**Kick-off: electric tightening spindle with offset output**

Builders of engine and gearbox assembly stations need to run down small bolts in tight groups, with torque and angle recorded. Two of our spindles, nose to nose, must reach bolts 25 mm apart.

**Performance**
- Working range 1.2 to 10 Nm, with 12 Nm peak, at 1,000 rpm.
- Full torque for half a second, one joint every six seconds.
- Torque at the bolt known within 3 %; angle recorded too.
- The socket follows the bolt by at least 15 mm, pressed on with 10 to 40 N.

**Fit**
- Tool drive: 1/4 inch square to ISO 1174.
- Existing station plates have a 16 mm bore per spindle. Two M5 screws stand 23 mm apart, centred on a line 23 mm from the bore's centre.
- The extended socket reaches at least 100 mm past the plate's rear face.
- At most 700 mm long with socket and own wiring, without the cabinet's plug.
- At most 2.5 kg without cable, since robots carry some of them.

**Supply**
- One cable from the cabinet, on an M23 connector: 230 V three-phase servo power up to 7 A peak, 12 V and RS-485.
- Insulation to IEC 60664-1 for 250 V, overvoltage category III, pollution degree 2.

**Environment**
- Factory hall, 5 to 40 °C, oil mist and metal dust. No cooling air is available.

**Business**
- 1,000 a year. Works cost at most €1,900, and no more than €40,000 for dedicated tooling.
- A station can't stand idle for long: a worn or faulty section must be exchangeable without scrapping the rest.

We are a mid-sized maker of drives and assembly tools, with our own machining, gear cutting, grinding and assembly. Outside suppliers cover castings, forgings, extrusions, mouldings, sheet parts, heat treatment, coatings and electronics.

# The design

**What 25 mm between bolts means**

Each spindle gets 12.5 mm from its output axis to its neighbour. Inside that radius must fit a shaft for 12 Nm, its bearings and a housing wall. A motor for this power won't fit, so it has to stand to one side.

Power at the top of the range is 10 Nm x 105 rad/s = 1.05 kW, but only for half a second in six. That allows a small, closed motor worked far above its continuous rating.

**Four modules in a row**

From the rear: motor, gearbox, torque transducer, offset drive. Threads join the first three and two M5 screws hold the last, so a faulty module can be exchanged alone.

Direct drive would save the gearbox. But with 90 % efficiency in the offset drive the motor must give 11.1 Nm, 17 times what a 72 mm stack gives. At the same diameter that is a stack 1.2 m long, against 700 mm for everything.

**Getting the output to one side**

Two equal gears would be simplest, but one must fit the nose. Of its 12.5 mm, 0.5 mm goes to the gap to the neighbour, 1.1 mm to the wall, 0.6 mm to clearance and 0.8 mm to the tooth tips. That leaves a 9.5 mm pitch radius, so the axes stand 19 mm apart. The input's needle bearing has a 9.5 mm outer radius and the output's thrust bearing beside it 9 mm: together 18.5 mm, which leaves only 0.5 mm of wall between their seats.

I use three equal gears: 20 teeth, module 0.8, 16 mm between axes. The direction is kept and the output stands 32 mm off. The gears are 17.6 mm over the teeth, so the housing nose can have a 10.5 mm radius. Its wall beside the gear is 10.5 - 9.4 = 1.1 mm.

The idler is the critical gear, since its teeth bend both ways. At 10 Nm the tooth force is 10 / 0.008 = 1,250 N. Over 16.6 mm of face that is 1,250 / (16.6 x 0.8) = 94 MPa, and with a tooth factor of about 4.5 some 425 MPa at the root. Case-hardened 16MnCr5 stands about 600 MPa in reversed bending. With losses, up to 11.1 Nm enters the idler, which gives about 470 MPa, and at the 12 Nm peak 13.3 Nm and 565 MPa. Shocks and uneven load, not counted here, may add only 6 %. The two meshes load the idler's pin with 2.5 kN at 10 Nm, so the idler runs on two needle cages round a 6 mm hardened pin held in both housings.

**Motor and reduction**

The bought motor kit gives 0.65 Nm intermittently, 0.8 Nm peak and 19,000 rpm. With 18.78:1 it needs 18,780 rpm for 1,000 rpm at the bolt. Taking 93 % for the gearbox and 90 % for the offset drive, 0.64 x 18.78 x 0.93 x 0.90 = 10 Nm, and 0.8 Nm gives 12.6 Nm.

One planetary stage of that ratio needs a ring 17.8 times the sun. In a 24 mm ring the sun would be 1.35 mm, thinner than any usable motor shaft. Two stages of 4.33 work: sun 18, planets 21, ring 60 teeth, module 0.4. Both stages share one ring, so one broach and one set of tooth data serve them. Torque grows between the stages, so the planets are 7.2 mm wide in the first and 14.2 mm in the second.

**Measuring torque where there is room**

Motor current would include the friction of every gear, which doesn't suit 3 %. A gauge on the output itself would be best, but the nose has no room for its electronics. The gauges therefore sit between gearbox and offset drive, on a 7 mm neck of a 42CrMo4 shaft. At the 12 Nm peak it carries 12 / 0.9 = 13.3 Nm, and its shear stress is 16 x 13,300 / (π x 7³) = 197 MPa, a strong signal; some 235 MPa at its fillets, against about 430 MPa at shear yield when quenched and tempered.

Slip rings would wear and add noise. A rotary transformer feeds the rotating board and brings its readings back. A magnetic pole wheel gives the angle. The evaluation board sits in a box under the tube.

**A socket that follows the bolt**

Moving the whole spindle with the bolt would put over 2 kg on a spring. Only the socket and its shaft slide here. The six-splined shaft runs 20 mm inside a hollow output tube. A spring of 0.89 N/mm, 73 mm free, is fitted at 55 mm and works down to 35 mm: 16 N extended, 34 N pushed in. A thrust bearing behind the output gear takes that push.

An oil-filled bush at the end of the nose sleeve takes side loads. The sleeve is 15.97 mm outside and doubles as the pilot in the plate's 16 mm bore.

**Materials and processes**

The tooling limit settles the housings. Die casting would need about five tools, at roughly €15,000 each, for 1,000 sets a year. Motor housing, rear section and saddle start as extrusions with cheap dies; transducer tube, box, connector cover and gear housings are machined from solid aluminium. Steel is ruled out for the gear housings by mass: at about 100 cm³ it would add some 0.5 kg and break the 2.5 kg limit.

Gears are turned, hobbed, hardened and ground. Sun, carrier sun and spur gears are 16MnCr5. The planets are through-hardened 100Cr6, because their thin rims have teeth outside and a needle race inside. Bearings, pins, seals, motor kit, resolver and connectors are bought.

**One connector for power and signals**

Phases and signals share the M23 insert, so their distance governs its pattern. Power pins stand on one side at 5.4 mm radius and signal pins on the other. Phase to nearest signal is 6.61 - 0.75 - 0.3 = 5.56 mm, against 5.5 mm for reinforced insulation. Earth stands 1 mm ahead, so it makes first.

Inside the motor's tail an interface board passes 12 V and RS-485 to a small socket. A 5 mm jumper links that to the transducer's box. The leads are folded in loops so that the cover can be drawn back for service.

**Building and servicing it**

The stator is shrunk into its housing, then front shield, rotor, rear shield and resolver follow. The resolver is turned to the winding's zero and clamped. Gearbox, transducer and offset drive are built on their own benches.

In the offset drive the needle cage goes on the output shaft before the spline tube is pressed on, as the tube swells on its seat. Last, the modules are joined and the socket and jumper fitted.

**Check against the brief**

- 10 Nm at 1,000 rpm: not shown. The motor's 0.65 Nm gives 10.2 Nm, and its peak 12.6 Nm against 12 Nm, but on assumed efficiencies. These are to be tested; if they are lower, the motor needs a longer stack. At the peak the idler's teeth are near their limit: before their life is tested, their stress must be worked out with load factors, and the gears widened if it passes 600 MPa. The low end, 1.2 Nm, depends on friction: to be tested.
- Duty: to be tested. The motor is closed and rated only for intermittent work.
- 3 % at the bolt: to be tested. Two meshes follow the gauges, and the scatter of their losses isn't measured. It stays open: if these losses scatter by more than 3 % of the torque, it must be sensed nearer the bolt.
- Angle recorded: provided; to be tested.
- Bolts 25 mm apart: met; housings touch at 21 mm.
- Socket travel and push: met without torque, 20 mm and 16 to 34 N. Missed under tightening torque: with friction of 0.1 at 5 mm mean radius, the spline holds back 0.1 x 10 / 0.005 = 200 N at 10 Nm, far more than the spring gives; the torque at which the socket stops following is to be tested. Before release the buyer must say whether it is enough that the socket follows while the bolt runs down freely, and that its 7 mm deep hexagon takes up the last part-turn. The model still has the sliding spline that holds the socket back under torque.
- Square and station plate: met, 6.3 mm square; M5 threads 23 mm apart, on a line 23 mm from the sleeve's axis.
- Reach past the plate's rear face: met, 115.6 mm extended against 100 mm.
- Length: met, about 613 mm from jumper loop to socket against 700 mm.
- Mass: met, 2.27 kg against 2.5 kg.
- Supply through one M23 cable: met, with 10 A pins for 7 A. The insert is made to order and the cabinet's cable needs its mate.
- Insulation: the M23 insert's pins keep their distances only at nominal size; phase to phase has 3.06 mm of air against 3 mm, so the insert's drawing must hold them within 0.06 mm. Leads and winding are to be tested with voltage.
- Oil mist, dust and 40 °C: to be tested. The housing joints are sealed and no fan is used, but the sliding spline is open at the nose and needs a wiper, which the model lacks.
- Exchangeable sections: met.
- Works cost and tooling: not costed; both must be, against €1,900 and €40,000, before release. Extrusions, bar stock and shared tooth data serve them.

Two weak spots remain. The module threads are right-handed, so the reaction tends to undo them; they rely on high tightening torque and thread locker. The collar's undo at 47 Nm, against 13.3 Nm at most. And the ring housing is only 0.8 mm thick in the relief next to its rear thread; its stress at 25 Nm of tightening has still to be worked out.

design.py (build123d, millimetres) builds the pieces and their assembly, and ends with product, the parts list, where each made piece names the folder of its shop programs. Its other words: bodies: what moves as one, the first standing still; joins: how the copies of a body hold; joints: a tree, each at 0 in the pose drawn; stops: copies that meet at the end of a range; couples: gears, screws, belts and cables; springs: their two ends; cables: drawn only; order: each copy with the way it comes from, and how far; show: about six seconds of the product at work; stands: false if it is held, hung or bolted down; mounted: what a wall, door or bench holds; planet: wheels on a carrier; yearly: how many are made in a year; spec: the ratings, loads, sizes and flows of such a product; drives: what moves each axis; tools: tool points with their payload. Part 1 of 3:

FILE: design.py
"""Electric tightening spindle with offset output: motor, planetary gearbox, torque transducer, offset drive."""
import math

from build123d import *


# Round pieces lie along their own z, rear face at z = 0. Their faces are lists of steps from rear to front:
# (diameter, length), or (diameter, length, pitch) for a thread. A piece's own x points to its module's ridge or output.


def start(steps, index):
    """Where that step begins."""
    return sum(step[1] for step in steps[:index])


def middle(steps, index):
    return start(steps, index) + steps[index][1] / 2


def length(steps):
    return start(steps, len(steps))


# ---------------------------------------------------------------- the whole spindle
AXIS_HEIGHT = 54
MOTOR_LEN, GEARBOX_LEN, TRANSDUCER_LEN = 197, 50.9, 118.5
X_GEARBOX = MOTOR_LEN
X_TRANSDUCER = X_GEARBOX + GEARBOX_LEN
X_OFFSET = X_TRANSDUCER + TRANSDUCER_LEN
MOTOR_ROLL, GEARBOX_ROLL, COLLAR_ROLL, BOX_ROLL, OFFSET_ROLL = 77, -2, -3, 180, 22  # from straight up toward +y
EDGE = 0.3  # lead-in chamfer
CLEAR = {2: 2.4, 3: 3.4, 4: 4.5, 5: 5.5}  # clearance holes
PITCH = {2: 0.4, 2.5: 0.45, 3: 0.5, 4: 0.7, 5: 0.8}
BEARINGS = {"688": (8, 16, 5, 10.6), "6900": (10, 22, 6, 13.8), "6802": (15, 24, 5, 17.9)}  # bore, outside, width, inner ring
NEEDLE_PLAY, RACE_PLAY = 0.04, 0.02  # needles on their shaft; outer races over their nominal size
K5, G6, G7 = 0.004, 0.01, 0.02  # ISO 286, over nominal: shafts in ball bearings; seats in which an outer ring floats
PIN_PRESS, CUP_PRESS = 0.02, 0.04  # interference of dowel pins, and of drawn cups in aluminium that runs warm
JOINT_SEAL = (25.5, 1.5)  # static O-rings, squeezed 20 %: bore and cord

# ---------------------------------------------------------------- motor
MOTOR_D, RIDGE, RIDGE_CORNER = 33, 24.5, 3.5
SECTION_INSET = 0.2  # the rear section and cover stand back from the housing
COVER_T, SECTION_LEN, SHIELD_T, NOSE_LEN = 2, 40, 5, 17
X_SHIELD = COVER_T + SECTION_LEN
X_HOUSING = X_SHIELD + SHIELD_T
HOUSING_LEN = MOTOR_LEN - NOSE_LEN - X_HOUSING
TIE_SCREWS = [(21, 13), (21, -13)]
COVER_SCREWS = [(5.5, 13.2), (5.5, -13.2)]
TIE_THREAD = 10  # depth in the housing
RELIEF_W, RELIEF_DEPTH = 4, 4  # in the housing, for the ends of the cover screws, which pass right through the rear shield
MAIN_SOCKET_AT, SMALL_SOCKET_AT = -3, 17
MAIN_THREAD, SMALL_THREAD = (20, 1), (9, 0.5)  # panel threads
COVER_BOSS, COVER_PLAY = 3, 0.2
POST_H, POST_T, POST_W = 5.6, 4.8, 4.6  # two posts on the cover's boss carry the interface board
TIE_WASHER = (3.2, 6, 0.4)  # serrated: it earths the cover through the tie screw
LOCK_SCREWS, LOCK_SLOT = [6, 125], (0.6, 1.4)  # from the housing's rear face; width and depth of their slots
MOTOR_BORE = [(27, 101), (26.5, 9), (28.2, 2), (28, 9, 1), (28.5, 12)]
DUCT_AT, DUCT_H, DUCT_W, DUCT_CORNER = 19, 6.6, 18, 2  # wire duct in the ridge
WIRE_SLOT_W, WIRE_SLOT_DEPTH = 7, 22  # from the duct into the bore
RIDGE_CAP_T, RIDGE_CAP_PLAY = 4, 0.2
ROOM_D, ROOM_W, ROOM_TOP, ROOM_CORNER = 23, 20, 22.8, 2  # inside of the rear section
CARD_SLOT_AT, CARD_SLOT_H, CARD_SLOT_W = 17, 1.9, 22.2
CARD_LEN, CARD_W, CARD_T, CARD_NOTCH = 30, 21.8, 1.6, (8, 10)  # interface board
CARD_HOLES = [(2.8, 7.5), (2.8, -7.5)]
CARD_PLUGS = {"cabinet": (13.5, -4.7), "transducer": (13.5, 4.2)}
REAR_SHIELD = [(22.7, 7), (30, SHIELD_T), (23, 8.4), (26.96, 2.6)]  # its groove takes the lock screw and clears the cover screws
REAR_SHIELD_BORE = [(20, 12), (13.2, 5), (16, 6)]  # it comes off over the resolver's rotor
WIRE_HOLE_AT, WIRE_HOLE_D, EARTH_AT = 17.2, 7, (13.2, 7)
EARTH_LUG, EARTH_WASHER = (2.7, 5, 0.5), (2.7, 5.5, 0.4)  # bore, outside, thickness
LEAD_BUSH, LEAD_BUSH_BORE = [(WIRE_HOLE_D - 0.1, SHIELD_T)], [(6.2, SHIELD_T)]
FRONT_SHIELD = [(28, 6, 1), (26.6, 2), (28.46, 1.6), (23, 4.8), (28.46, 1.6), (26.1, 2), (28.46, 2), (32, NOSE_LEN)]  # all but the nose
FRONT_SHIELD_BORE = [(20, 11), (16 + G6, 6.8), (12, 3.7), (28.2, 2), (28, 9, 1), (28.5, 4.5)]
ROTOR_SHAFT = [(6, 0.9), (5.7, 0.8), (6, 10), (7.5, 6), (8 + K5, 6), (10, 115), (8 + K5, 6), (4.98, 6)]
STACK_LEN, STATOR_D, STATOR_BORE, MAGNET_D = 72, 27.05, 16.4, 15.6  # the stack is shrunk into the bare bore, which earths it
WINDING_LEN, WINDING_D, WINDING_BORE, STATOR_SLOTS = 8, 25.5, 17.5, 6
RESOLVER_D, RESOLVER_BORE, RESOLVER_LEN, RESOLVER_ROTOR_D = 19.97, 13, 14, 12.4
RESOLVER_FLAT, RESOLVER_PLAY = 2.4, 0.02  # a flat, from the axis, clocks its rotor; the magnets are magnetised to the same flat
RESOLVER_SCREW, RESOLVER_SCREW_ANGLE = (2.5, 6), -90  # clamps its stator once that is turned to the winding's zero
RESOLVER_CAP = (15, 0.25)  # keeps the leads off the shaft's end
POWER_CORE, EARTH_CORE, SIGNAL_CORE, FINE_CORE = 1.8, 1.3, 0.7, 0.6  # over the insulation
WAVE_WASHER, WAVE_GAP, WAVE_PRESS = (12.4, 15.5, 0.2), 0.8, 0.25
X_REAR_SHIELD = X_SHIELD - start(REAR_SHIELD, 1)
X_FRONT_SHIELD = MOTOR_LEN - length(FRONT_SHIELD)
X_REAR_BEARING = X_REAR_SHIELD + start(REAR_SHIELD_BORE, 2)
X_RESOLVER = X_REAR_SHIELD + start(REAR_SHIELD_BORE, 1) - RESOLVER_LEN
X_ROTOR = X_REAR_BEARING + BEARINGS["688"][2] - start(ROTOR_SHAFT, 5)
X_FRONT_BEARING = X_ROTOR + start(ROTOR_SHAFT, 6)
X_CARD = COVER_T + COVER_BOSS + 0.1
X_STACK = X_HOUSING + start(MOTOR_BORE, 1) - STACK_LEN

# ---------------------------------------------------------------- planetary gearbox
MODULE, SUN_TEETH, PLANET_TEETH, PLANETS, BACKLASH = 0.4, 18, 21, 3, 0.04
RING_TEETH = SUN_TEETH + 2 * PLANET_TEETH
STAGE_RATIO = 1 + RING_TEETH / SUN_TEETH  # twice: 18.78
PLANET_ANGLES = [360 * n / PLANETS for n in range(PLANETS)]
ORBIT = MODULE * (SUN_TEETH + PLANET_TEETH) / 2
SUN_D, PLANET_D = MODULE * (SUN_TEETH + 2), MODULE * (PLANET_TEETH + 2)
RING_HOUSING = [(28, 6.5, 1), (26.7, 2), (28.44, 4.5), (32, GEARBOX_LEN)]  # thread and pilot
RING_BORE = [(25.1, 11.4), (26.2, 1.3), (25.1, 1), (23.3, 37.3), (25.4, 4), (28.2, 2), (28, 6.9, 1)]  # the broach passes right through
BEARING_NECK = [(25.38, 3.8), (26.6, 2), (28, 6.7, 1), (25.6, 2.2), (27, 6.1, 1), (24.94, 6)]  # carries the output bearings and the transducer's collar
BEARING_NECK_BORE = [(23.3, 6.8), (22.01, 7), (19, 6), (22.01, 7)]
SPACER, SPACER_BORE = [(12.4, 6.1)], [(10.1, 6.1)]  # between the inner rings, a little longer than the rib between the outer ones
RING_FLATS_AF, RING_FLATS_AT, RING_FLATS_LEN = 29, 22, 12.5
SUN, SUN_BORE = [(9, 8.7), (6, 10), (SUN_D, 8)], [(5, 6.5), (0, 20.2)]  # hub, run-out of the hob, teeth
SUN_PIN, SUN_PIN_AT, SUN_GAP = (1.5, 8), 2.8, 0.3  # the cross pin, from the hub's face; the gap to the shaft's shoulder
FIRST_PLANET, FIRST_PLANET_BORE = [(PLANET_D, 7.2)], [(5 + RACE_PLAY, 7.2)]
SECOND_PLANET, SECOND_PLANET_BORE = [(PLANET_D, 14.2)], [(5 + RACE_PLAY, 14.2)]
PIN_D, FIRST_PIN_LEN, SECOND_PIN_LEN, PLANET_CAGE_LEN = 3, 12, 26, 7
PIN_HOLE_D, PIN_VENT_D, SECOND_PIN_SUNK = PIN_D - PIN_PRESS, 2, 0.3  # R7; the pins are pressed down to the floors of their holes
FIRST_CARRIER = [(22.6, 5.5), (8.8, 1.1), (6, 7.5), (SUN_D, 14.2)]  # flange, spigot of the middle washer, run-out of the hob, teeth
OUTPUT_CARRIER = [(22.6, 27.4), (12.4, 3.5), (10 + K5, 2 * BEARINGS["6900"][2] + length(SPACER)), (9.6, 1.1), (10, 11.8)]
OUTPUT_CARRIER_BORE = [(8.6, 22.4), (0, 39.5)]
WINDOW_AT, WINDOW_LEN, WINDOW_W, WINDOW_FLOOR, WINDOW_CORNER = 7.2, 14.6, 12.6, 2, 1.6
COUPLING_AF, COUPLING_LEN = 8, 10.5  # square between gearbox and transducer
WASHER_T, WASHER_HOLE, END_WASHER_D, MIDDLE_WASHER_D = 1, 9, 24.8, 22.4
X_SUN = X_ROTOR + start(ROTOR_SHAFT, 7) + SUN_GAP
X_RING = X_GEARBOX - start(RING_HOUSING, 3)
X_RING_TEETH = X_RING + start(RING_BORE, 3)
X_FIRST_PLANET = X_RING_TEETH + 0.3
X_FIRST_CARRIER = X_FIRST_PLANET + length(FIRST_PLANET) + 0.2
FIRST_PIN_DEPTH = X_FIRST_PLANET + FIRST_PIN_LEN - X_FIRST_CARRIER
X_SECOND_PLANET = X_FIRST_CARRIER + start(FIRST_CARRIER, 3)
X_BEARING_NECK = X_RING + start(RING_BORE, 5) - start(BEARING_NECK, 1)
X_SPACER = X_BEARING_NECK + start(BEARING_NECK_BORE, 2)
X_CARRIER_BEARINGS = [X_SPACER - BEARINGS["6900"][2], X_SPACER + length(SPACER)]
X_OUTPUT_CARRIER = X_CARRIER_BEARINGS[0] - start(OUTPUT_CARRIER, 2)

# ---------------------------------------------------------------- transducer
COLLAR = [(33.5, 13.1), (28.46, 2), (26.1, 2), (28.46, 2), (26.6, 2), (28, 6, 1)]  # pilot and thread
COLLAR_BORE = [(27, 8.3, 1), (27.2, 2), (25, 4.3), (21, 6), (24 + G7, 6.5)]  # its bearing floats
COLLAR_AF, COLLAR_FLATS_LEN = 30, 10.6
X_TUBE = X_TRANSDUCER + start(COLLAR, 1)
TUBE_D, TUBE_LEN, FLANGE_T, FLANGE_BLEND = 34, X_OFFSET - X_TUBE, 8, 1.2
TUBE_BORE = [(28.5, 7), (28, 7.5, 1), (28.2, 2), (25, 74.5), (19, 3.4), (22, 6), (22.7, 1.1), (22, 3.9)]
TUBE_CIRCLIP = (19.2, TUBE_BORE[6][0], 1)  # snap ring SB 22 in its standard groove: it keeps the shaft in the module
FLANGE_D, FLANGE_LOBE_D, FLANGE_PITCH, FLANGE_SKEW = 35.6, 12, 45, 32  # skew: from the output's direction
FLANGE_ANGLE = BOX_ROLL - OFFSET_ROLL - FLANGE_SKEW  # of the screws, on the tube
MEASURING_SHAFT = [(15 + K5, 10), (17.5, 5), (16, 5), (15, 38), (13, 33.4), (10 + K5, 6), (9.6, 1.1), (10, 1.5), (7.6, 8), (10, 12)]
MEASURING_BORE = [(8.3, 13.5), (0, 106.5)]
COUPLING_PLAY, COUPLING_DEPTH = 0.2, 11
NECK_D, NECK_AT, NECK_LEN, NECK_R = 7, 60, 13, 2  # the measuring neck
SPLINE_MODULE, SPLINE_TEETH, SPLINE_BACKLASH = 0.5, 18, 0.08
PAD_AT, PAD_LEN, PAD_HEIGHT, PAD_RELIEF, PAD_LAND = 21, 36, 4.5, 0.8, 5.5  # seat of the rotor board
ROTOR_BOARD, ROTOR_BOARD_HOLES, ROTOR_BOARD_THREAD = (35.4, 17, 1), [(-14.8, 0), (14.8, 0)], 5
ROTOR_BOARD_WIRES, WIRE_PITCH = {"coil": (10, -7.3), "bridge": (10, 7.3)}, 1.5
COIL_LEN, COIL_D, COIL_BORE, ROTOR_COIL_D = 13, 24.96, 18.6, 18
POLE_WHEEL_D, GAUGE_SIZE, FOIL_T = 23, 3, 0.12
SADDLE_LEN, BOX_W, SADDLE_FOOT, SADDLE_SHOULDER, SADDLE_TOP_W = 94, 32, 26, 18, 23  # foot, shoulder: below the axis
SADDLE_SCREWS, SADDLE_SINK = [32, 48, 64], (6.5, 3.2)
SENSOR_AT, SENSOR_THREAD, SENSOR_HOLE_D, SENSOR_NUT, SENSOR_TAIL = 20.5, (6, 0.75), 6.8, (10, 3), 6
COIL_HOLE_AT, COIL_HOLE_D, COIL_PASSAGE_D = 74, 4, 4.5  # in the saddle and in the tube
COIL_BUSH, COIL_BUSH_BORE = [(COIL_HOLE_D - 0.1, 13.3), (6, 0.8)], [(3, 14.1)]
SENSOR_REACH = SADDLE_FOOT - POLE_WHEEL_D / 2 - 0.5
GASKET_T, GASKET_GAP, BOX_BOSS_D = 1, 0.8, 7.5  # two bosses stop the squeeze at 20 %
BOX_LEN, BOX_H, BOX_CORNER = 107, AXIS_HEIGHT - SADDLE_FOOT - GASKET_GAP, 1
X_BOX = X_TUBE + SADDLE_LEN - BOX_LEN
BOX_SCREWS, BOX_SINK, BOX_GROOVE = [18.5, 102], (8, 5.5), (9, 1)
CAVITY_AT, CAVITY_LEN, CAVITY_W, CAVITY_CORNER, BOX_FLOOR, LEDGE_H, LEDGE_LEN = 60.5, 70, 26, 3.5, 2.5, 9, 7.5
PORTS, PORT_HEIGHT, PORT_THREAD = [-7.5, 7.5], 17, 8
MAIN_BOARD, MAIN_BOARD_THREAD = (69, 25, 1.6), 5.5
MAIN_BOARD_HOLES = [(x, y) for x in (-30.5, 30.5) for y in (-8.5, 8.5)]
MAIN_BOARD_PLUGS = {"motor": (-24, -5), "spare": (-24, 5), "sensor": (-17, 0), "coil": (26.5, 0)}
X_SHAFT_BEARING = X_TUBE + start(TUBE_BORE, 5)
X_MEASURING = X_SHAFT_BEARING - start(MEASURING_SHAFT, 5)
X_COIL = X_TUBE + start(TUBE_BORE, 4) - COIL_LEN

# ---------------------------------------------------------------- offset drive
SPUR_MODULE, SPUR_TEETH, SPUR_BACKLASH, SPUR_W = 0.8, 20, 0.05, 17.4
SPUR_D, IDLER_AT = SPUR_MODULE * (SPUR_TEETH + 2), SPUR_MODULE * SPUR_TEETH
OFFSET = 2 * IDLER_AT
CASE_W, CASE_CREASE, CASE_NOSE_R, CASE_EDGE = 33, 26.5, 10.5, 0.5
REAR_CASE_LEN, REAR_CASE_FOOT, FRONT_CASE_LEN, FRONT_CASE_FOOT = 31, 27, 48.5, 19
CASE_SCREWS = [(26, 11), (26, -11), (-9.5, 12.5), (-9.5, -12.5)]
CASE_THREAD, NOTCH_W, NOTCH_DEPTH = 12, 8.4, 7
FLANGE_THREAD = 14
MOUNT_HOLES, MOUNT_THREAD = [(9, 11.5), (9, -11.5)], 10  # M5, for the plate that takes the reaction
INPUT_SEAT = [(22, 4), (19.6, 11.2), (19 - CUP_PRESS, 12), (13.5, 3.8)]  # pilot ring, free entry, drawn cup, shoulder
OUTPUT_SEAT = [(17, 7.5, 1), (16, 5.5), (13.5, 1), (11, 2), (18.3, 15)]
GEAR_GAP, INPUT_ROOM_D, GEAR_ROOM_D, GEAR_ROOM_WAIST = 1.2, 20, 18.8, 14.5
GEAR_ROOM_DEPTH = SPUR_W + 2 * GEAR_GAP
IDLER_PIN, DOWEL, DOWEL_AT, PIN_DEPTH, PIN_PLAY = (6, 40), (4, 20), -14.5, 10, 0.02
CUP_BEARING, IDLER_NEEDLES, OUTPUT_CAGE = (13, 19, 12), (6, 9 + RACE_PLAY, 8), (13, 16 + RACE_PLAY, 14)
THRUST_BEARING, THRUST_RACE_T, THRUST_WASHER_T = (10, 18, 5.5), 3.75, 1.7
SHAFT_SEAL, SEAL_PRESS, SEAL_CASE_T, SEAL_LIP = (13, 16, 3), 0.06, 0.5, 0.04  # its flat back guides the cage's washer
INPUT_GEAR, INPUT_GEAR_BORE = [(13, 26.5), (SPUR_D, SPUR_W), (13, 12.5)], [(8.6, 13), (10.5, 3), (8.6, 1), (0, 36)]
IDLER, IDLER_BORE = [(SPUR_D, 16.6)], [(IDLER_NEEDLES[1], 16.6)]  # root stress 430 MPa at 10 Nm, against 600 in reversed bending
INPUT_WASHER, IDLER_WASHER, CAGE_WASHER = (13.3, 19.6, 1), (6.3, 11.6, 1.5), (13.2, 15.7, GEAR_GAP)  # bore, outside, thickness
# The thrust bearing alone takes the push on the socket: the output shaft's shoulder stands clear of its 688
OUTPUT_SHAFT = [(8, 2.3), (7.6, 0.9), (8 + K5, 5.4), (10, 8.1), (13, 10.7), (SPUR_D, SPUR_W), (13, 25), (11.33, 24)]  # its end stops the slide
OUTPUT_SHAFT_BORE = [(0, 58.8), (8.7, 35)]  # the spring's seat
DOG_W, DOG_LEN, DOG_PLAY, KEYWAY_FLOOR, KEYWAY_CORNER = 4, 2.5, 0.05, 5.2, 1.5  # two dogs of the spline tube, in keyways of the output shaft
SPLINE_TUBE, SPLINE_TUBE_BORE = [(13, 74.4)], [(11.3, 26.5), (11.2, 23), (9, 24.9)]  # seat, room for the slide's head, splines: the broach passes right through
PILOT_RING, PILOT_RING_BORE = [(21.96, 3.5), (22.04, 4)], [(18.6, 7.5)]  # stops 0.5 short of the transducer's snap ring
PLUG, PLUG_BORE = [(17, 5.5, 1), (15.6, 2.5)], [(0, 4), (13, 4)]  # thread and recess
PLUG_HOLE_D, PLUG_HOLE_DEPTH, PLUG_HOLE_PITCH, PLUG_ROLL = 2.5, 2.4, 11, 56
SLEEVE, SLEEVE_SEAT_D = [(18.23, 21.6), (15.97, 74.6)], 18.2  # its head
SLEEVE_BORE = [(OUTPUT_CAGE[1], 18.5), (13.5, 69.7), (14.4, 8)]  # the needles' race with the seal's seat; the bush's seat
NOSE_BUSH, NOSE_BUSH_BORE = [(14.44, 8)], [(13.1, 8)]  # takes side loads on the socket
SLEEVE_HOLE, SLEEVE_EDGE, OIL_HOLE_D, OIL_HOLE_AT, SLEEVE_ROLL = 16, 0.15, 2, 72, -16
SLIDER, TRAVEL = [(11, 3), (8.8, 2), (11, 57), (8.4, 7)], 20  # head, neck, splines, square
SPLINES, GROOVE_W, GROOVE_FLOOR, SPLINE_PLAY = 6, 2.6, 4.45, 0.1
SPLINE_EDGE = 0.25  # chamfer down the flanks of the splines
SPLINE_FLANK_TOP = math.sqrt(SLIDER[2][0] ** 2 - GROOVE_W ** 2) / 2 - SPLINE_EDGE
SQUARE_AF, SQUARE_HOLE_D, SQUARE_HOLE_AT, SQUARE_ROOT, SQUARE_LEAD = 6.3, 2, 3.5, 0.5, 0.6  # ISO 1174 driving square, 1/4 inch
SOCKET, SOCKET_BORE, SOCKET_EDGE = [(18.6, 18.5)], [(14, 4), (9, 0.8), (6.6, 6.7), (13.3, 7)], 0.8
SOCKET_SCREW, SOCKET_SCREW_TIP = (3, 6), 0.75  # its cone sits in the square's hole
SOCKET_SQUARE, SOCKET_HEX = 6.42, 13.1  # ISO 1174 and ISO 2725, for a 13 mm head
SPRING_WIRE, SPRING_D, SPRING_COILS, SPRING_FITTED, SPRING_FREE = 0.95, 8.4, 22.5, 55, 73  # 16 to 34 N
X_FRONT_CASE = X_OFFSET + REAR_CASE_LEN
X_GEARS = X_FRONT_CASE + GEAR_GAP
X_SLEEVE = X_FRONT_CASE + GEAR_ROOM_DEPTH
X_SEAL = X_SLEEVE + start(SLEEVE_BORE, 1) - SHAFT_SEAL[2]
X_OUTPUT_SHAFT = X_GEARS - start(OUTPUT_SHAFT, 5)
X_SPLINE_TUBE = X_OUTPUT_SHAFT + start(OUTPUT_SHAFT, 7) - DOG_LEN
X_SPRING = X_OUTPUT_SHAFT + start(OUTPUT_SHAFT_BORE, 1)
X_SLIDER = X_SPRING + SPRING_FITTED
X_SOCKET = X_SLIDER + start(SLIDER, 3) - start(SOCKET_BORE, 1)

# ---------------------------------------------------------------- connectors and labels
MAIN_BASE, MAIN_HEX = [(18.96, 2), (21, 9), (21.5, 2.5), (MAIN_THREAD[0], 5)], 22
MAIN_BASE_BORE, MAIN_KEY = [(14.6, 1.5), (16, 17)], (1.5, 0.5)  # the insert comes from behind, along a key, up to the lip
MAIN_INSERT = [(14.5, 4), (16.04, 18)]  # its nose lines the earthed lip and stands out beyond it
MAIN_SHELL, MAIN_SHELL_BORE, MAIN_TAPER, MAIN_TURNS = [(21, 3.7), (22.8, 9)], [(18.9, 12.7)], 0.6, 7
CONTACTS, CONTACT_D = [(2.5, 2, 44), (4.4, 4, 30), (6.3, 7, 19)], 0.6  # signals, on one side: radius, count and degrees apart
POWER_CONTACTS, POWER_CONTACT_D = ("W", "V", "U", "PE"), 1.5  # on the other side, with V opposite the middle of the signals
POWER_CONTACT_R, POWER_CONTACT_STEP = 5.4, 50  # radius and degrees apart
CONTACT_ROLL, CONTACT_PROUD, EARTH_AHEAD = 15, 5, 1  # the earth pin makes first and breaks last
CONTACT_GRIP, CHAMBER_D, CHAMBER_DEPTH = 0.03, 2, 3  # each power lead goes into a chamber of its own with its insulation
POWER_CONTACT_LEN = CONTACT_PROUD + length(MAIN_INSERT) - CHAMBER_DEPTH
SMALL_SOCKET, SMALL_HEX = [(9, 4), (11.2, 2.5), (11.6, 2.5), (SMALL_THREAD[0], 7)], 12  # M9 x 0.5
NUT_D, KNURLS, KNURL_DEPTH = 11, 20, 0.12
ANGLED_NUT, STRAIGHT_NUT, CAP_LEN = [(9, 2.5), (NUT_D, 5), (10.4, 0.5), (NUT_D, 5)], [(NUT_D, 10), (10.4, 9.5)], 5.2
PLUG_BODY_D, ANGLED_BODY_LEN, STRAIGHT_BODY_LEN, BOOT_D, BOOT_TIP_D, BOOT_RIBS = 10.5, 18, 15, 9.6, 8, 5
ANGLED_ARM_LEN, ANGLED_BOOT_LEN, STRAIGHT_BOOT_LEN, ANGLED_ROLL, JUMPER_D = 10, 24.5, 15.5, 106, 5
PLUG_H, PLUG_REACH, PLUG_PITCH = 3, 4.6, 1  # JST SH on the boards: height; from a header's middle to the back of its mated plug
PLUG_WAYS = {"cabinet": 5, "transducer": 4, "motor": 4, "spare": 4, "sensor": 5, "coil": 6}  # on one board, only plugs with the same pin-out are alike
TUBE_LABEL, GEARBOX_LABEL, BOX_LABEL = (80, 84), (21, 170), (57, 24)  # length; degrees round, or height


# ---------------------------------------------------------------- sketches
def envelope(steps, inside=False):
    """The steps with their grooves filled."""
    ds, far, near = [step[0] for step in steps], (min if inside else max), (max if inside else min)
    return [(near(far(ds[:i + 1]), far(ds[i:])), *step[1:]) for i, step in enumerate(steps)]


def corners(steps, inside=False, edge=EDGE):
    """Radius and z along a stepped face without its grooves, chamfered where a corner stands out."""
    rows, way, points = envelope(steps, inside), (-1 if inside else 1), []
    for i, (d, size, *pitch) in enumerate(rows):
        for z, other, along in ((start(rows, i), i - 1, 1), (start(rows, i + 1), i + 1, -1)):
            rise = way * (d - rows[other][0]) / 2 if 0 <= other < len(rows) else math.inf
            c = min(0.6 if pitch and not inside else edge, rise) if d and rise > 0.1 else 0
            pair = [(d / 2 - way * c, z), (d / 2, z + along * c)][::along]
            points += [p for p in dict.fromkeys(pair) if rise and (not points or math.dist(p, points[-1]) > 1e-6)]
    return points


def grooves(steps, inside=False):
    """Start, width, floor diameter and rim diameter of each groove."""
    return [(start(steps, i), step[1], step[0], rim[0]) for i, (step, rim) in enumerate(zip(steps, envelope(steps, inside))) if step[0] != rim[0]]


def half_section(steps, inside=False, edge=EDGE):
    """What lies between the axis and a stepped face, to be revolved."""
    points = [p for p in corners(steps, inside, edge) if p[0]]
    with BuildSketch(Plane.XZ) as section:
        Polygon((0, points[0][1]), *points, (0, points[-1][1]), align=None)
        for z, width, floor, rim in grooves(steps, inside):
            with Locations((0 if inside else floor / 2, z)):
                Rectangle(floor / 2 if inside else rim, width, align=Align.MIN, mode=Mode.ADD if inside else Mode.SUBTRACT)
    return section.sketch


def bore_section(steps, edge=EDGE):
    return half_section(steps, True, edge)


def polar(radius, degrees):
    return radius * math.cos(math.radians(degrees)), radius * math.sin(math.radians(degrees))


def flanks(module, teeth, root, tip, thinner):
    """The two 20 degree involute flanks of each tooth, in order round the wheel; the first tooth lies on +x."""
    base, involute = module * teeth / 2 * math.cos(math.radians(20)), lambda a: math.tan(a) - a
    low = max(base, root)
    radii = [root] * (root < base) + [low + (tip - low) * k for k in (0, 0.2, 0.55, 1)]
    half = [math.degrees((math.pi / 2 - thinner / module) / teeth + involute(math.radians(20)) - involute(math.acos(min(base / r, 1)))) for r in radii]
    return [[polar(r, 360 * n / teeth + side * a) for r, a in zip(radii, half)][::-side] for n in range(teeth) for side in (-1, 1)]


def toothed(sides):
    """The face inside a round of flanks."""
    with BuildSketch() as wheel:
        with BuildLine():
            for side, following in zip(sides, sides[1:] + sides[:1]):
                rising = math.hypot(*side[0]) < math.hypot(*side[-1])
                curve = side[-4:] if rising else side[:4]
                ThreePointArc(curve[0], curve[2 if rising else 1], curve[3])
                if len(side) > 4:
                    Line(*(side[:2] if rising else side[-2:]))
                Line(side[-1], following[0])
        make_face()
    return wheel.sketch


def tooth_gaps(module, teeth, backlash, z=0):
    """What the hob takes off a blank."""
    pitch_r = module * teeth / 2
    with BuildSketch(Plane.XY.offset(z)) as gaps:
        Circle(pitch_r + 2 * module)
        add(toothed(flanks(module, teeth, pitch_r - 1.25 * module, pitch_r + 1.1 * module, backlash)), mode=Mode.SUBTRACT)
    return gaps.sketch


def inner_flanks(module, teeth, bore, backlash):
    """The broach of an inner gear."""
    return flanks(module, teeth, bore / 2 - 0.05, module * (teeth / 2 + 1.25), -backlash)


def hub_outline():
    """The broach of the sliding spline."""
    with BuildSketch() as hub:
        Circle((SLIDER[0][0] + SPLINE_PLAY) / 2)
        with PolarLocations(GROOVE_FLOOR + SPLINE_PLAY, SPLINES):
            Rectangle(2, GROOVE_W - SPLINE_PLAY, align=(Align.MIN, Align.CENTER), mode=Mode.SUBTRACT)
    return hub.sketch


def flats(count, across, z=0):
    """What lies outside a square or hexagon with a flat toward +x."""
    with BuildSketch(Plane.XY.offset(z)) as waste:
        Circle(across)
        RegularPolygon(across / 2, count, major_radius=False, rotation=180 / count, mode=Mode.SUBTRACT)
    return waste.sketch


def ridged(diameter, width, top, corner):
    """A circle with a flat-topped ridge toward +x."""
    with BuildSketch() as outline:
        Circle(diameter / 2)
        Rectangle(top, width, align=(Align.MIN, Align.CENTER))
        fillet(outline.vertices().group_by(Axis.X)[-1], corner)
    return outline.sketch


def motor_outline(inset=0):
    return ridged(MOTOR_D - 2 * inset, MOTOR_D - 2 * inset, RIDGE - inset, RIDGE_CORNER - inset)


def room_outline(inset=0):
    return ridged(ROOM_D - 2 * inset, ROOM_W - 2 * inset, ROOM_TOP - inset, ROOM_CORNER - inset)


def boss_outline(inset=0):
    """The room, drawn out round the main socket's thread."""
    with BuildSketch() as boss:
        add(room_outline(inset))
        with Locations((MAIN_SOCKET_AT / 2, 0)):
            SlotCenterToCenter(abs(MAIN_SOCKET_AT), ROOM_D - 2 * inset)
    return boss.sketch


def duct_outline(inset=0):
    with BuildSketch() as duct:
        with Locations((DUCT_AT, 0)):
            RectangleRounded(DUCT_H - 2 * inset, DUCT_W - 2 * inset, DUCT_CORNER - inset)
    return duct.sketch


def rear_section_outline():
    with BuildSketch() as outline:
        add(motor_outline(SECTION_INSET))
        add(room_outline(), mode=Mode.SUBTRACT)
        with Locations((CARD_SLOT_AT, 0)):
            Rectangle(CARD_SLOT_H, CARD_SLOT_W, mode=Mode.SUBTRACT)
        with Locations(TIE_SCREWS + COVER_SCREWS):
            Circle(CLEAR[3] / 2, mode=Mode.SUBTRACT)
    return outline.sketch


def flange_outline():
    """A diamond: straight sides between the middle circle and two round lobes."""
    lean = math.degrees(math.acos((FLANGE_D - FLANGE_LOBE_D) / FLANGE_PITCH))
    (mx, my), (lx, ly) = polar(FLANGE_D / 2, lean), polar(FLANGE_LOBE_D / 2, lean)
    lx += FLANGE_PITCH / 2
    with BuildSketch(Plane.XY.rotated((0, 0, FLANGE_ANGLE))) as outline:
        with BuildLine():
            for s in (1, -1):
                ThreePointArc((s * lx, -s * ly), (s * (FLANGE_PITCH + FLANGE_LOBE_D) / 2, 0), (s * lx, s * ly))
                Line((s * lx, s * ly), (s * mx, s * my))
                ThreePointArc((s * mx, s * my), (0, s * FLANGE_D / 2), (-s * mx, s * my))
                Line((-s * mx, s * my), (-s * lx, s * ly))
        make_face()
    return outline.sketch


def saddle_outline():
    lip = math.sqrt(TUBE_D ** 2 - SADDLE_TOP_W ** 2) / 2
    side = [(lip, SADDLE_TOP_W / 2), (SADDLE_SHOULDER, BOX_W / 2), (SADDLE_FOOT, BOX_W / 2)]
    with BuildSketch() as outline:
        with BuildLine():
            Polyline(*side, *[(x, -y) for x, y in side[::-1]])
            ThreePointArc((lip, -SADDLE_TOP_W / 2), (TUBE_D / 2, 0), side[0])
        make_face()
    return outline.sketch


def case_outline(foot):
    """The offset housing: parallel sides that run into a wedge with a round nose about the output."""
    reach = math.hypot(CASE_CREASE - OFFSET, CASE_W / 2)
    x, y = polar(CASE_NOSE_R, math.degrees(math.atan2(CASE_W / 2, CASE_CREASE - OFFSET) - math.acos(CASE_NOSE_R / reach)))
    side = [(OFFSET + x, y), (CASE_CREASE, CASE_W / 2), (-foot, CASE_W / 2)]
    with BuildSketch() as outline:
        with BuildLine():
            Polyline(*side, *[(x, -y) for x, y in side[::-1]])
            ThreePointArc((OFFSET + x, -y), (OFFSET + CASE_NOSE_R, 0), side[0])
        make_face()
    return outline.sketch


def gear_room_outline():
    with BuildSketch() as room:
        Circle(INPUT_ROOM_D / 2)
        with Locations((IDLER_AT, 0), (OFFSET, 0)):
            Circle(GEAR_ROOM_D / 2)
        Rectangle(OFFSET, GEAR_ROOM_WAIST, align=(Align.MIN, Align.CENTER))
    return room.sketch


def gasket_outline():
    """In the box's own x and y."""
    with BuildSketch() as outline:
        with Locations((BOX_LEN - SADDLE_LEN / 2, 0)):
            RectangleRounded(SADDLE_LEN, BOX_W, BOX_CORNER)
        with Locations((CAVITY_AT, 0)):
            RectangleRounded(CAVITY_LEN, CAVITY_W, CAVITY_CORNER, mode=Mode.SUBTRACT)
        with Locations([(x, 0) for x in BOX_SCREWS]):
            Circle((BOX_BOSS_D + 0.5) / 2, mode=Mode.SUBTRACT)
    return outline.sketch


def card_corners():
    """The interface board: two legs reach past the small socket to the cover."""
    side = [(CARD_LEN, CARD_W / 2), (0, CARD_W / 2), (0, CARD_NOTCH[1] / 2), (CARD_NOTCH[0], CARD_NOTCH[1] / 2)]
    return side + [(x, -y) for x, y in side[::-1]]


def flange_holes():
    """The flange's threads in the rear housing: either diagonal can be used."""
    return [polar(FLANGE_PITCH / 2, a + s * FLANGE_SKEW) for a in (0, 180) for s in (-1, 1)]


def radial(radius, z, degrees=0):
    """A plane square to a radius: its z points outward and its x along the axis."""
    return Plane(origin=(*polar(radius, degrees), z), x_dir=(0, 0, 1), z_dir=(*polar(1, degrees), 0))


DOWN = Plane(origin=(0, 0, 0), x_dir=(1, 0, 0), z_dir=(0, 0, -1))  # a rear face; mirrors y
ON_FACE = (Align.CENTER, Align.CENTER, Align.MIN)
UNDER_FACE = (Align.CENTER, Align.CENTER, Align.MAX)


def turned(steps, bore=None, edge=EDGE):
    with BuildPart() as part:
        revolve(half_section(steps, edge=edge))
        if bore:
            revolve(bore_section(bore, min(edge, EDGE)), mode=Mode.SUBTRACT)
    return part.part


def spur_gear(steps, bore, module, teeth, backlash):
    with BuildPart() as gear:
        revolve(half_section(steps, edge=module / 2))
        revolve(bore_section(bore, module / 2), mode=Mode.SUBTRACT)
        extrude(tooth_gaps(module, teeth, backlash), length(steps), mode=Mode.SUBTRACT)
    return gear.part


def lead_in(d):
    """What the chamfer takes off the mouth of a bore that runs from z = 0 toward -z."""
    with BuildPart() as mouth:
        Cone(d / 2 - EDGE, d / 2 + EDGE, 2 * EDGE, align=UNDER_FACE)
    return mouth.part


def ring(bore, outside, width):
    with BuildPart() as part:
        with BuildSketch():
            Circle(outside / 2)
            Circle(bore / 2, mode=Mode.SUBTRACT)
        extrude(amount=width)
    return part.part


# ---------------------------------------------------------------- motor pieces
def make_motor_housing():
    with BuildPart() as housing:
        extrude(motor_outline(), HOUSING_LEN)
        extrude(duct_outline(), HOUSING_LEN, mode=Mode.SUBTRACT)
        revolve(bore_section(MOTOR_BORE), mode=Mode.SUBTRACT)
        Box(DUCT_AT, WIRE_SLOT_W, WIRE_SLOT_DEPTH, align=(Align.MIN, Align.CENTER, Align.MIN), mode=Mode.SUBTRACT)
        with BuildSketch():
            SlotCenterPoint((COVER_SCREWS[0][0], 0), COVER_SCREWS[0], RELIEF_W)
        extrude(amount=RELIEF_DEPTH, mode=Mode.SUBTRACT)
        with Locations(TIE_SCREWS):
            Cylinder(3 / 2, TIE_THREAD, align=ON_FACE, mode=Mode.SUBTRACT)
        with Locations([radial(MOTOR_D / 2, z, 180) for z in LOCK_SCREWS]):
            Hole(4 / 2, MOTOR_D / 4)
    return housing.part


def make_ridge_cap():
    with BuildPart() as cap:
        extrude(duct_outline(RIDGE_CAP_PLAY), RIDGE_CAP_T)
    return cap.part


def make_rear_shield():
    with BuildPart() as shield:
        revolve(half_section(REAR_SHIELD))
        extrude(motor_outline().moved(Pos(Z=start(REAR_SHIELD, 1))), SHIELD_T)
        revolve(bore_section(REAR_SHIELD_BORE), mode=Mode.SUBTRACT)
        with Locations(TIE_SCREWS):
            Hole(CLEAR[3] / 2)
        with Locations([(x, y, start(REAR_SHIELD, 1)) for x, y in COVER_SCREWS]):
            Cylinder(3 / 2, SHIELD_T, align=ON_FACE, mode=Mode.SUBTRACT)
        with Locations((WIRE_HOLE_AT, 0)):
            Hole(WIRE_HOLE_D / 2)
        with Locations(EARTH_AT):
            Hole(2.5 / 2)
        with Locations(radial(MOTOR_D / 2, middle(REAR_SHIELD, 1), RESOLVER_SCREW_ANGLE)):
            Hole(RESOLVER_SCREW[0] / 2, MOTOR_D / 2)
    return shield.part


def make_rear_section():
    with BuildPart() as section:
        extrude(rear_section_outline(), SECTION_LEN)
        extrude(boss_outline(), COVER_BOSS + COVER_PLAY, mode=Mode.SUBTRACT)
    return section.part


def make_connector_cover():
    with BuildPart() as cover:
        extrude(motor_outline(SECTION_INSET), COVER_T)
        chamfer(cover.edges().group_by(Axis.Z)[0], EDGE)
        extrude(boss_outline(COVER_PLAY), COVER_T + COVER_BOSS)
        with Locations([(CARD_SLOT_AT - CARD_T / 2, y, COVER_T + COVER_BOSS) for _, y in CARD_HOLES]):
            Box(POST_T, POST_W, POST_H, align=(Align.MAX, Align.CENTER, Align.MIN))
        with Locations(radial(CARD_SLOT_AT - CARD_T / 2, X_CARD)):
            with Locations(CARD_HOLES):
                Hole(2 / 2, POST_T)
        with Locations(TIE_SCREWS + COVER_SCREWS):
            Hole(CLEAR[3] / 2)
        with Locations((MAIN_SOCKET_AT, 0)):
            Hole(MAIN_THREAD[0] / 2)
        with Locations((SMALL_SOCKET_AT, 0)):
            Hole(SMALL_THREAD[0] / 2)
    return cover.part


def make_front_shield():
    return turned(FRONT_SHIELD, FRONT_SHIELD_BORE)


def make_rotor_shaft():
    with BuildPart() as shaft:
        revolve(half_section(ROTOR_SHAFT))
        with Locations(radial(RESOLVER_FLAT, 0)):
            Box(2 * start(ROTOR_SHAFT, 3), ROTOR_SHAFT[3][0], ROTOR_SHAFT[3][0], align=ON_FACE, mode=Mode.SUBTRACT)
        with Locations(radial(0, X_SUN + SUN_PIN_AT - X_ROTOR)):
            Hole(SUN_PIN[0] / 2)
    return shaft.part


def make_interface_board():
    with BuildPart() as board:
        with BuildSketch() as outline:
            Polygon(*card_corners(), align=None)
            fillet(outline.vertices(), 1)
            with Locations(CARD_HOLES):
                Circle(2.2 / 2, mode=Mode.SUBTRACT)
        extrude(amount=CARD_T)
    return board.part


def make_resolver_rotor():
    d, size = ROTOR_SHAFT[2]
    with BuildPart() as rotor:
        revolve(half_section([(RESOLVER_ROTOR_D, size)]))
        revolve(bore_section([(d + RESOLVER_PLAY, size)]), mode=Mode.SUBTRACT)
        with Locations((RESOLVER_FLAT + RESOLVER_PLAY, 0)):
            Box(2, d, size, align=(Align.MIN, Align.CENTER, Align.MIN))
    return rotor.part


def make_stator():
    """The slotted stack; z = 0 is its rear face."""
    with BuildPart() as stack:
        with BuildSketch():
            Circle(STATOR_D / 2)
            Circle(STATOR_BORE / 2, mode=Mode.SUBTRACT)
            add(slot_outlines(), mode=Mode.SUBTRACT)
        extrude(amount=STACK_LEN)
    return stack.part


def slot_outlines():
    with BuildSketch() as slots:
        with PolarLocations(0, STATOR_SLOTS):
            SlotArc(CenterArc((0, 0), 10.3, -10, 20, mode=Mode.PRIVATE), 2.6)
    return slots.sketch


def make_winding():
    with BuildPart() as winding:
        with Locations((0, 0, -WINDING_LEN), (0, 0, STACK_LEN)):
            add(turned([(WINDING_D, WINDING_LEN)], [(WINDING_BORE, WINDING_LEN)], 0.8))
        extrude(slot_outlines(), STACK_LEN, dir=(0, 0, 1))
    return winding.part


# ---------------------------------------------------------------- gearbox pieces
def make_ring_housing():
    with BuildPart() as housing:
        revolve(half_section(RING_HOUSING))
        revolve(bore_section(RING_BORE), mode=Mode.SUBTRACT)
        extrude(flats(6, RING_FLATS_AF, RING_FLATS_AT), RING_FLATS_LEN, mode=Mode.SUBTRACT)
        with BuildSketch(Plane.XY.offset(start(RING_BORE, 3))):
            add(toothed(inner_flanks(MODULE, RING_TEETH, RING_BORE[3][0], BACKLASH)))
        extrude(amount=RING_BORE[3][1], mode=Mode.SUBTRACT)
    return housing.part


def make_bearing_neck():
    return turned(BEARING_NECK, BEARING_NECK_BORE)


def make_bearing_spacer():
    return turned(SPACER, SPACER_BORE, SLEEVE_EDGE)


def make_sun():
    with BuildPart() as sun:
        revolve(half_section(SUN, edge=MODULE / 2))
        revolve(bore_section(SUN_BORE), mode=Mode.SUBTRACT)
        extrude(tooth_gaps(MODULE, SUN_TEETH, BACKLASH, start(SUN, 2)), SUN[2][1], mode=Mode.SUBTRACT)
        with Locations(radial(0, SUN_PIN_AT)):
            Hole(SUN_PIN[0] / 2)
    return sun.part


def make_first_planet():
    return spur_gear(FIRST_PLANET, FIRST_PLANET_BORE, MODULE, PLANET_TEETH, BACKLASH)


def make_second_planet():
    return spur_gear(SECOND_PLANET, SECOND_PLANET_BORE, MODULE, PLANET_TEETH, BACKLASH)


def make_first_carrier():
    with BuildPart() as carrier:
        revolve(half_section(FIRST_CARRIER))
        extrude(tooth_gaps(MODULE, SUN_TEETH, BACKLASH, start(FIRST_CARRIER, 3)), FIRST_CARRIER[3][1], mode=Mode.SUBTRACT)
        with Locations(DOWN), PolarLocations(ORBIT, PLANETS):
            CounterSinkHole(PIN_HOLE_D / 2, PIN_HOLE_D / 2 + EDGE, FIRST_PIN_DEPTH, 90)
            Hole(PIN_VENT_D / 2, start(FIRST_CARRIER, 1))
    return carrier.part


def make_output_carrier():
    with BuildPart() as carrier:
        revolve(half_section(OUTPUT_CARRIER))
        revolve(bore_section(OUTPUT_CARRIER_BORE), mode=Mode.SUBTRACT)
        with BuildSketch(*[radial(WINDOW_FLOOR, WINDOW_AT + WINDOW_LEN / 2, a) for a in PLANET_ANGLES]):
            RectangleRounded(WINDOW_LEN, WINDOW_W, WINDOW_CORNER)
        extrude(amount=OUTPUT_CARRIER[0][0] / 2, mode=Mode.SUBTRACT)
        with Locations(DOWN), PolarLocations(ORBIT, PLANETS):
            CounterSinkHole(PIN_HOLE_D / 2, PIN_HOLE_D / 2 + EDGE, SECOND_PIN_SUNK + SECOND_PIN_LEN, 90)
            Hole(PIN_VENT_D / 2, start(OUTPUT_CARRIER, 1))
        extrude(flats(4, COUPLING_AF, length(OUTPUT_CARRIER) - COUPLING_LEN), COUPLING_LEN, mode=Mode.SUBTRACT)
    return carrier.part


def make_end_washer():
    return ring(WASHER_HOLE, END_WASHER_D, WASHER_T)


def make_middle_washer():
    return ring(WASHER_HOLE, MIDDLE_WASHER_D, WASHER_T)

# ---------------------------------------------------------------- transducer pieces
def make_collar():
    with BuildPart() as collar:
        revolve(half_section(COLLAR))
        revolve(bore_section(COLLAR_BORE), mode=Mode.SUBTRACT)
        extrude(flats(6, COLLAR_AF), COLLAR_FLATS_LEN, mode=Mode.SUBTRACT)
    return collar.part


def make_transducer_tube():
    """Its x points to the box."""
    with BuildPart() as tube:
        revolve(half_section([(TUBE_D, TUBE_LEN)]))
        with Locations((0, 0, TUBE_LEN - FLANGE_T)):
            Cylinder(FLANGE_PITCH, FLANGE_T, align=ON_FACE)
        fillet(tube.edges().filter_by_position(Axis.Z, TUBE_LEN - FLANGE_T - 0.1, TUBE_LEN - FLANGE_T + 0.1).sort_by(SortBy.RADIUS)[0], FLANGE_BLEND)
        extrude(flange_outline(), TUBE_LEN, dir=(0, 0, 1), mode=Mode.INTERSECT)
        revolve(bore_section(TUBE_BORE), mode=Mode.SUBTRACT)
        with PolarLocations(FLANGE_PITCH / 2, 2, FLANGE_ANGLE):
            Hole(CLEAR[5] / 2)
        for d, places in ((3, SADDLE_SCREWS), (SENSOR_HOLE_D, [SENSOR_AT]), (COIL_PASSAGE_D, [COIL_HOLE_AT])):
            with Locations([radial(TUBE_D / 2, z) for z in places]):
                Hole(d / 2, TUBE_D / 4)
    return tube.part


def make_measuring_shaft():
    with BuildPart() as shaft:
        revolve(half_section(MEASURING_SHAFT))
        with BuildSketch(Plane.XZ):
            with Locations((NECK_D / 2, NECK_AT)):
                RectangleRounded(10, NECK_LEN, NECK_R, align=Align.MIN)
        revolve(mode=Mode.SUBTRACT)
        revolve(bore_section(MEASURING_BORE), mode=Mode.SUBTRACT)
        Box(COUPLING_AF + COUPLING_PLAY, COUPLING_AF + COUPLING_PLAY, COUPLING_DEPTH, align=ON_FACE, mode=Mode.SUBTRACT)
        extrude(tooth_gaps(SPLINE_MODULE, SPLINE_TEETH, SPLINE_BACKLASH, start(MEASURING_SHAFT, 9)), MEASURING_SHAFT[9][1], mode=Mode.SUBTRACT)
        with Locations(radial(PAD_HEIGHT, PAD_AT + PAD_LEN / 2)):
            Box(PAD_LEN, 20, 10, align=ON_FACE, mode=Mode.SUBTRACT)
            Box(PAD_LEN - 2 * PAD_LAND, 20, PAD_RELIEF, align=UNDER_FACE, mode=Mode.SUBTRACT)
            with Locations(ROTOR_BOARD_HOLES):
                Hole(2 / 2, ROTOR_BOARD_THREAD)
    return shaft.part


def make_saddle():
    with BuildPart() as saddle:
        extrude(saddle_outline(), SADDLE_LEN, dir=(0, 0, 1))
        with Locations([radial(SADDLE_FOOT, z) for z in SADDLE_SCREWS]):
            CounterBoreHole(CLEAR[3] / 2, SADDLE_SINK[0] / 2, SADDLE_SINK[1])
        for d, places in ((4, [X_BOX + x - X_TUBE for x in BOX_SCREWS]), (SENSOR_THREAD[0], [SENSOR_AT]), (COIL_HOLE_D, [COIL_HOLE_AT])):
            with Locations([radial(SADDLE_FOOT, z) for z in places]):
                Hole(d / 2)
    return saddle.part


def make_box():
    """Open side up, x along the spindle from the face with the sockets."""
    with BuildPart() as box:
        with BuildSketch():
            RectangleRounded(BOX_LEN, BOX_W, BOX_CORNER, align=(Align.MIN, Align.CENTER))
        extrude(amount=BOX_H)
        chamfer(box.edges().group_by(Axis.Z)[0], EDGE)
        with Locations([(x, 0, BOX_H) for x in BOX_SCREWS]):
            Cylinder(BOX_BOSS_D / 2, GASKET_GAP, align=ON_FACE)
        for size, floor in ((CAVITY_LEN, LEDGE_H), (CAVITY_LEN - 2 * LEDGE_LEN, BOX_FLOOR)):
            with BuildSketch(Plane.XY.offset(floor)):
                with Locations((CAVITY_AT, 0)):
                    RectangleRounded(size, CAVITY_W, CAVITY_CORNER)
            extrude(amount=BOX_H, mode=Mode.SUBTRACT)
        with Locations([(CAVITY_AT + x, y, LEDGE_H) for x, y in MAIN_BOARD_HOLES]):
            Hole(3 / 2, MAIN_BOARD_THREAD)
        with Locations(DOWN):
            with Locations([(x, 0) for x in BOX_SCREWS]):
                CounterBoreHole(CLEAR[4] / 2, BOX_SINK[0] / 2, BOX_SINK[1])
            with Locations((BOX_SCREWS[0], 0)):
                Box(BOX_GROOVE[0], BOX_W, BOX_GROOVE[1], align=UNDER_FACE, mode=Mode.SUBTRACT)
        with Locations([Plane((0, y, PORT_HEIGHT), z_dir=(-1, 0, 0)) for y in PORTS]):
            CounterBoreHole((SMALL_THREAD[0] - SMALL_THREAD[1]) / 2, SMALL_THREAD[0] / 2, PORT_THREAD, CAVITY_AT)
    return box.part


def make_box_gasket():
    with BuildPart() as gasket:
        extrude(gasket_outline(), GASKET_T)
    return gasket.part


def plain_board(size, corner, holes, hole_d):
    with BuildPart() as board:
        with BuildSketch():
            RectangleRounded(*size[:2], corner)
            with Locations(holes):
                Circle(hole_d / 2, mode=Mode.SUBTRACT)
        extrude(amount=size[2])
    return board.part


def make_evaluation_board():
    return plain_board(MAIN_BOARD, CAVITY_CORNER, MAIN_BOARD_HOLES, 3.2)


def make_rotor_board():
    return plain_board(ROTOR_BOARD, 1, ROTOR_BOARD_HOLES, 2.2)


def make_strain_gauge():
    """A square foil at 45 degrees, bent round the neck on its +x side."""
    with BuildPart() as gauge:
        with Locations((0, 0, -GAUGE_SIZE)):
            add(ring(NECK_D, NECK_D + 2 * FOIL_T, 2 * GAUGE_SIZE))
        with Locations(radial(0, 0)):
            Box(GAUGE_SIZE, GAUGE_SIZE, NECK_D, rotation=(0, 0, 45), align=ON_FACE, mode=Mode.INTERSECT)
    return gauge.part


def make_angle_sensor():
    """A threaded barrel; it is turned by the flats of its tail until gap and tracks are right, and locked by a nut."""
    with BuildPart() as sensor:
        with Locations((0, 0, -SENSOR_REACH)):
            Cylinder(SENSOR_THREAD[0] / 2, SENSOR_REACH + SENSOR_TAIL, align=ON_FACE)
        extrude(flats(4, 5, SENSOR_NUT[1] + 0.5), SENSOR_TAIL, mode=Mode.SUBTRACT)
    return sensor.part


def make_sensor_nut():
    across, height = SENSOR_NUT
    with BuildPart() as nut:
        revolve(half_section([(1.16 * across, height)], edge=0.7))
        extrude(flats(6, across), height, mode=Mode.SUBTRACT)
        Hole(SENSOR_THREAD[0] / 2)
    return nut.part


# ---------------------------------------------------------------- offset drive pieces
def make_rear_case():
    with BuildPart() as case:
        extrude(case_outline(REAR_CASE_FOOT), REAR_CASE_LEN, dir=(0, 0, 1))
        revolve(bore_section(INPUT_SEAT, 0), mode=Mode.SUBTRACT)
        revolve(bore_section(OUTPUT_SEAT, 0).moved(Pos(OFFSET, 0)), Axis((OFFSET, 0, 0), (0, 0, 1)), mode=Mode.SUBTRACT)
        chamfer(case.edges().group_by(Axis.Z)[0], CASE_EDGE)
        chamfer(case.edges().group_by(Axis.Z)[-1], EDGE)
        add(lead_in(INPUT_SEAT[2][0]).moved(Location(DOWN.offset(-start(INPUT_SEAT, 2)))), mode=Mode.SUBTRACT)
        with Locations(flange_holes()):
            Cylinder(5 / 2, FLANGE_THREAD, align=ON_FACE, mode=Mode.SUBTRACT)
        with Locations(Plane.XY.offset(REAR_CASE_LEN)):
            with Locations(CASE_SCREWS):
                CounterBoreHole(4 / 2, CLEAR[4] / 2, REAR_CASE_LEN - CASE_THREAD)
            for at, (d, _) in ((IDLER_AT, IDLER_PIN), (DOWEL_AT, DOWEL)):
                with Locations((at, 0)):
                    CounterSinkHole((d + PIN_PLAY) / 2, (d + PIN_PLAY) / 2 + EDGE, PIN_DEPTH + 1, 90)
    return case.part


def make_front_case():
    with BuildPart() as case:
        extrude(case_outline(FRONT_CASE_FOOT), FRONT_CASE_LEN, dir=(0, 0, 1))
        chamfer(case.edges().group_by(Axis.Z)[-1], CASE_EDGE)
        extrude(gear_room_outline(), GEAR_ROOM_DEPTH, mode=Mode.SUBTRACT)
        chamfer(case.faces().sort_by(Axis.Z)[0].inner_wires()[0].edges(), EDGE)
        with Locations((OFFSET, 0)):
            Hole(SLEEVE_HOLE / 2)
        seats = [(0, GEAR_ROOM_DEPTH, *INPUT_SEAT[2]), (OFFSET, GEAR_ROOM_DEPTH, SLEEVE_SEAT_D, SLEEVE[0][1]),
                 (IDLER_AT, GEAR_ROOM_DEPTH, IDLER_PIN[0] - PIN_PRESS, IDLER_PIN[1] - PIN_DEPTH - GEAR_ROOM_DEPTH), (DOWEL_AT, 0, DOWEL[0] - PIN_PRESS, DOWEL[1] - PIN_DEPTH)]
        for at, mouth, d, depth in seats:
            with Locations(DOWN.offset(-mouth)), Locations((at, 0)):
                Cylinder(d / 2, depth, align=UNDER_FACE, mode=Mode.SUBTRACT)
                add(lead_in(d), mode=Mode.SUBTRACT)
        with Locations(Plane.XY.offset(FRONT_CASE_LEN)):
            with Locations(CASE_SCREWS):
                Hole(CLEAR[4] / 2)
            with Locations(MOUNT_HOLES):
                Hole(5 / 2, MOUNT_THREAD)
        with BuildSketch(Plane.XY.offset(FRONT_CASE_LEN)):
            for x, y in CASE_SCREWS:
                with Locations((x, y + math.copysign(5, y))):
                    SlotCenterToCenter(10, NOTCH_W, rotation=90)
        extrude(amount=-NOTCH_DEPTH, mode=Mode.SUBTRACT)
    return case.part


def make_input_gear():
    with BuildPart() as gear:
        revolve(half_section(INPUT_GEAR))
        revolve(bore_section(INPUT_GEAR_BORE), mode=Mode.SUBTRACT)
        extrude(tooth_gaps(SPUR_MODULE, SPUR_TEETH, SPUR_BACKLASH, start(INPUT_GEAR, 1)), SPUR_W, mode=Mode.SUBTRACT)
        extrude(toothed(inner_flanks(SPLINE_MODULE, SPLINE_TEETH, INPUT_GEAR_BORE[0][0], SPLINE_BACKLASH)), INPUT_GEAR_BORE[0][1] + EDGE, dir=(0, 0, 1), mode=Mode.SUBTRACT)
    return gear.part


def make_idler():
    return spur_gear(IDLER, IDLER_BORE, SPUR_MODULE, SPUR_TEETH, SPUR_BACKLASH)


def make_output_shaft():
    with BuildPart() as shaft:
        revolve(half_section(OUTPUT_SHAFT))
        revolve(bore_section(OUTPUT_SHAFT_BORE), mode=Mode.SUBTRACT)
        extrude(tooth_gaps(SPUR_MODULE, SPUR_TEETH, SPUR_BACKLASH, start(OUTPUT_SHAFT, 5)), SPUR_W, mode=Mode.SUBTRACT)
        with BuildSketch(*[radial(KEYWAY_FLOOR, start(OUTPUT_SHAFT, 7) - DOG_LEN / 2, a) for a in (0, 180)]):
            RectangleRounded(DOG_LEN + 2 * KEYWAY_CORNER, DOG_W + DOG_PLAY, KEYWAY_CORNER)
        extrude(amount=2, mode=Mode.SUBTRACT)
    return shaft.part


def make_spline_tube():
    with BuildPart() as tube:
        revolve(half_section(SPLINE_TUBE))
        revolve(bore_section(SPLINE_TUBE_BORE, 0), mode=Mode.SUBTRACT)
        add(lead_in(SPLINE_TUBE_BORE[0][0]).moved(Location(DOWN)), mode=Mode.SUBTRACT)
        add(lead_in(SPLINE_TUBE_BORE[2][0]).moved(Pos(Z=length(SPLINE_TUBE))), mode=Mode.SUBTRACT)
        extrude(hub_outline(), length(SPLINE_TUBE), mode=Mode.SUBTRACT)
        with Locations([(0, side * (DOG_W + SPLINE_TUBE[0][0]) / 2) for side in (-1, 1)]):
            Box(2 * SPLINE_TUBE[0][0], SPLINE_TUBE[0][0], DOG_LEN, align=ON_FACE, mode=Mode.SUBTRACT)
    return tube.part


def make_input_washer():
    return ring(*INPUT_WASHER)


def make_idler_washer():
    return ring(*IDLER_WASHER)


def make_cage_washer():
    return ring(*CAGE_WASHER)


def make_pilot_ring():
    return turned(PILOT_RING, PILOT_RING_BORE)


def make_plug():
    with BuildPart() as plug:
        revolve(half_section(PLUG))
        revolve(bore_section(PLUG_BORE), mode=Mode.SUBTRACT)
        with PolarLocations(PLUG_HOLE_PITCH / 2, 2):
            Cylinder(PLUG_HOLE_D / 2, PLUG_HOLE_DEPTH, align=ON_FACE, mode=Mode.SUBTRACT)
    return plug.part


def make_nose_sleeve():
    with BuildPart() as sleeve:
        revolve(half_section(SLEEVE))
        revolve(bore_section(SLEEVE_BORE, SLEEVE_EDGE), mode=Mode.SUBTRACT)
        with Locations([radial(0, OIL_HOLE_AT, a) for a in (0, 90)]):
            Hole(OIL_HOLE_D / 2)
    return sleeve.part
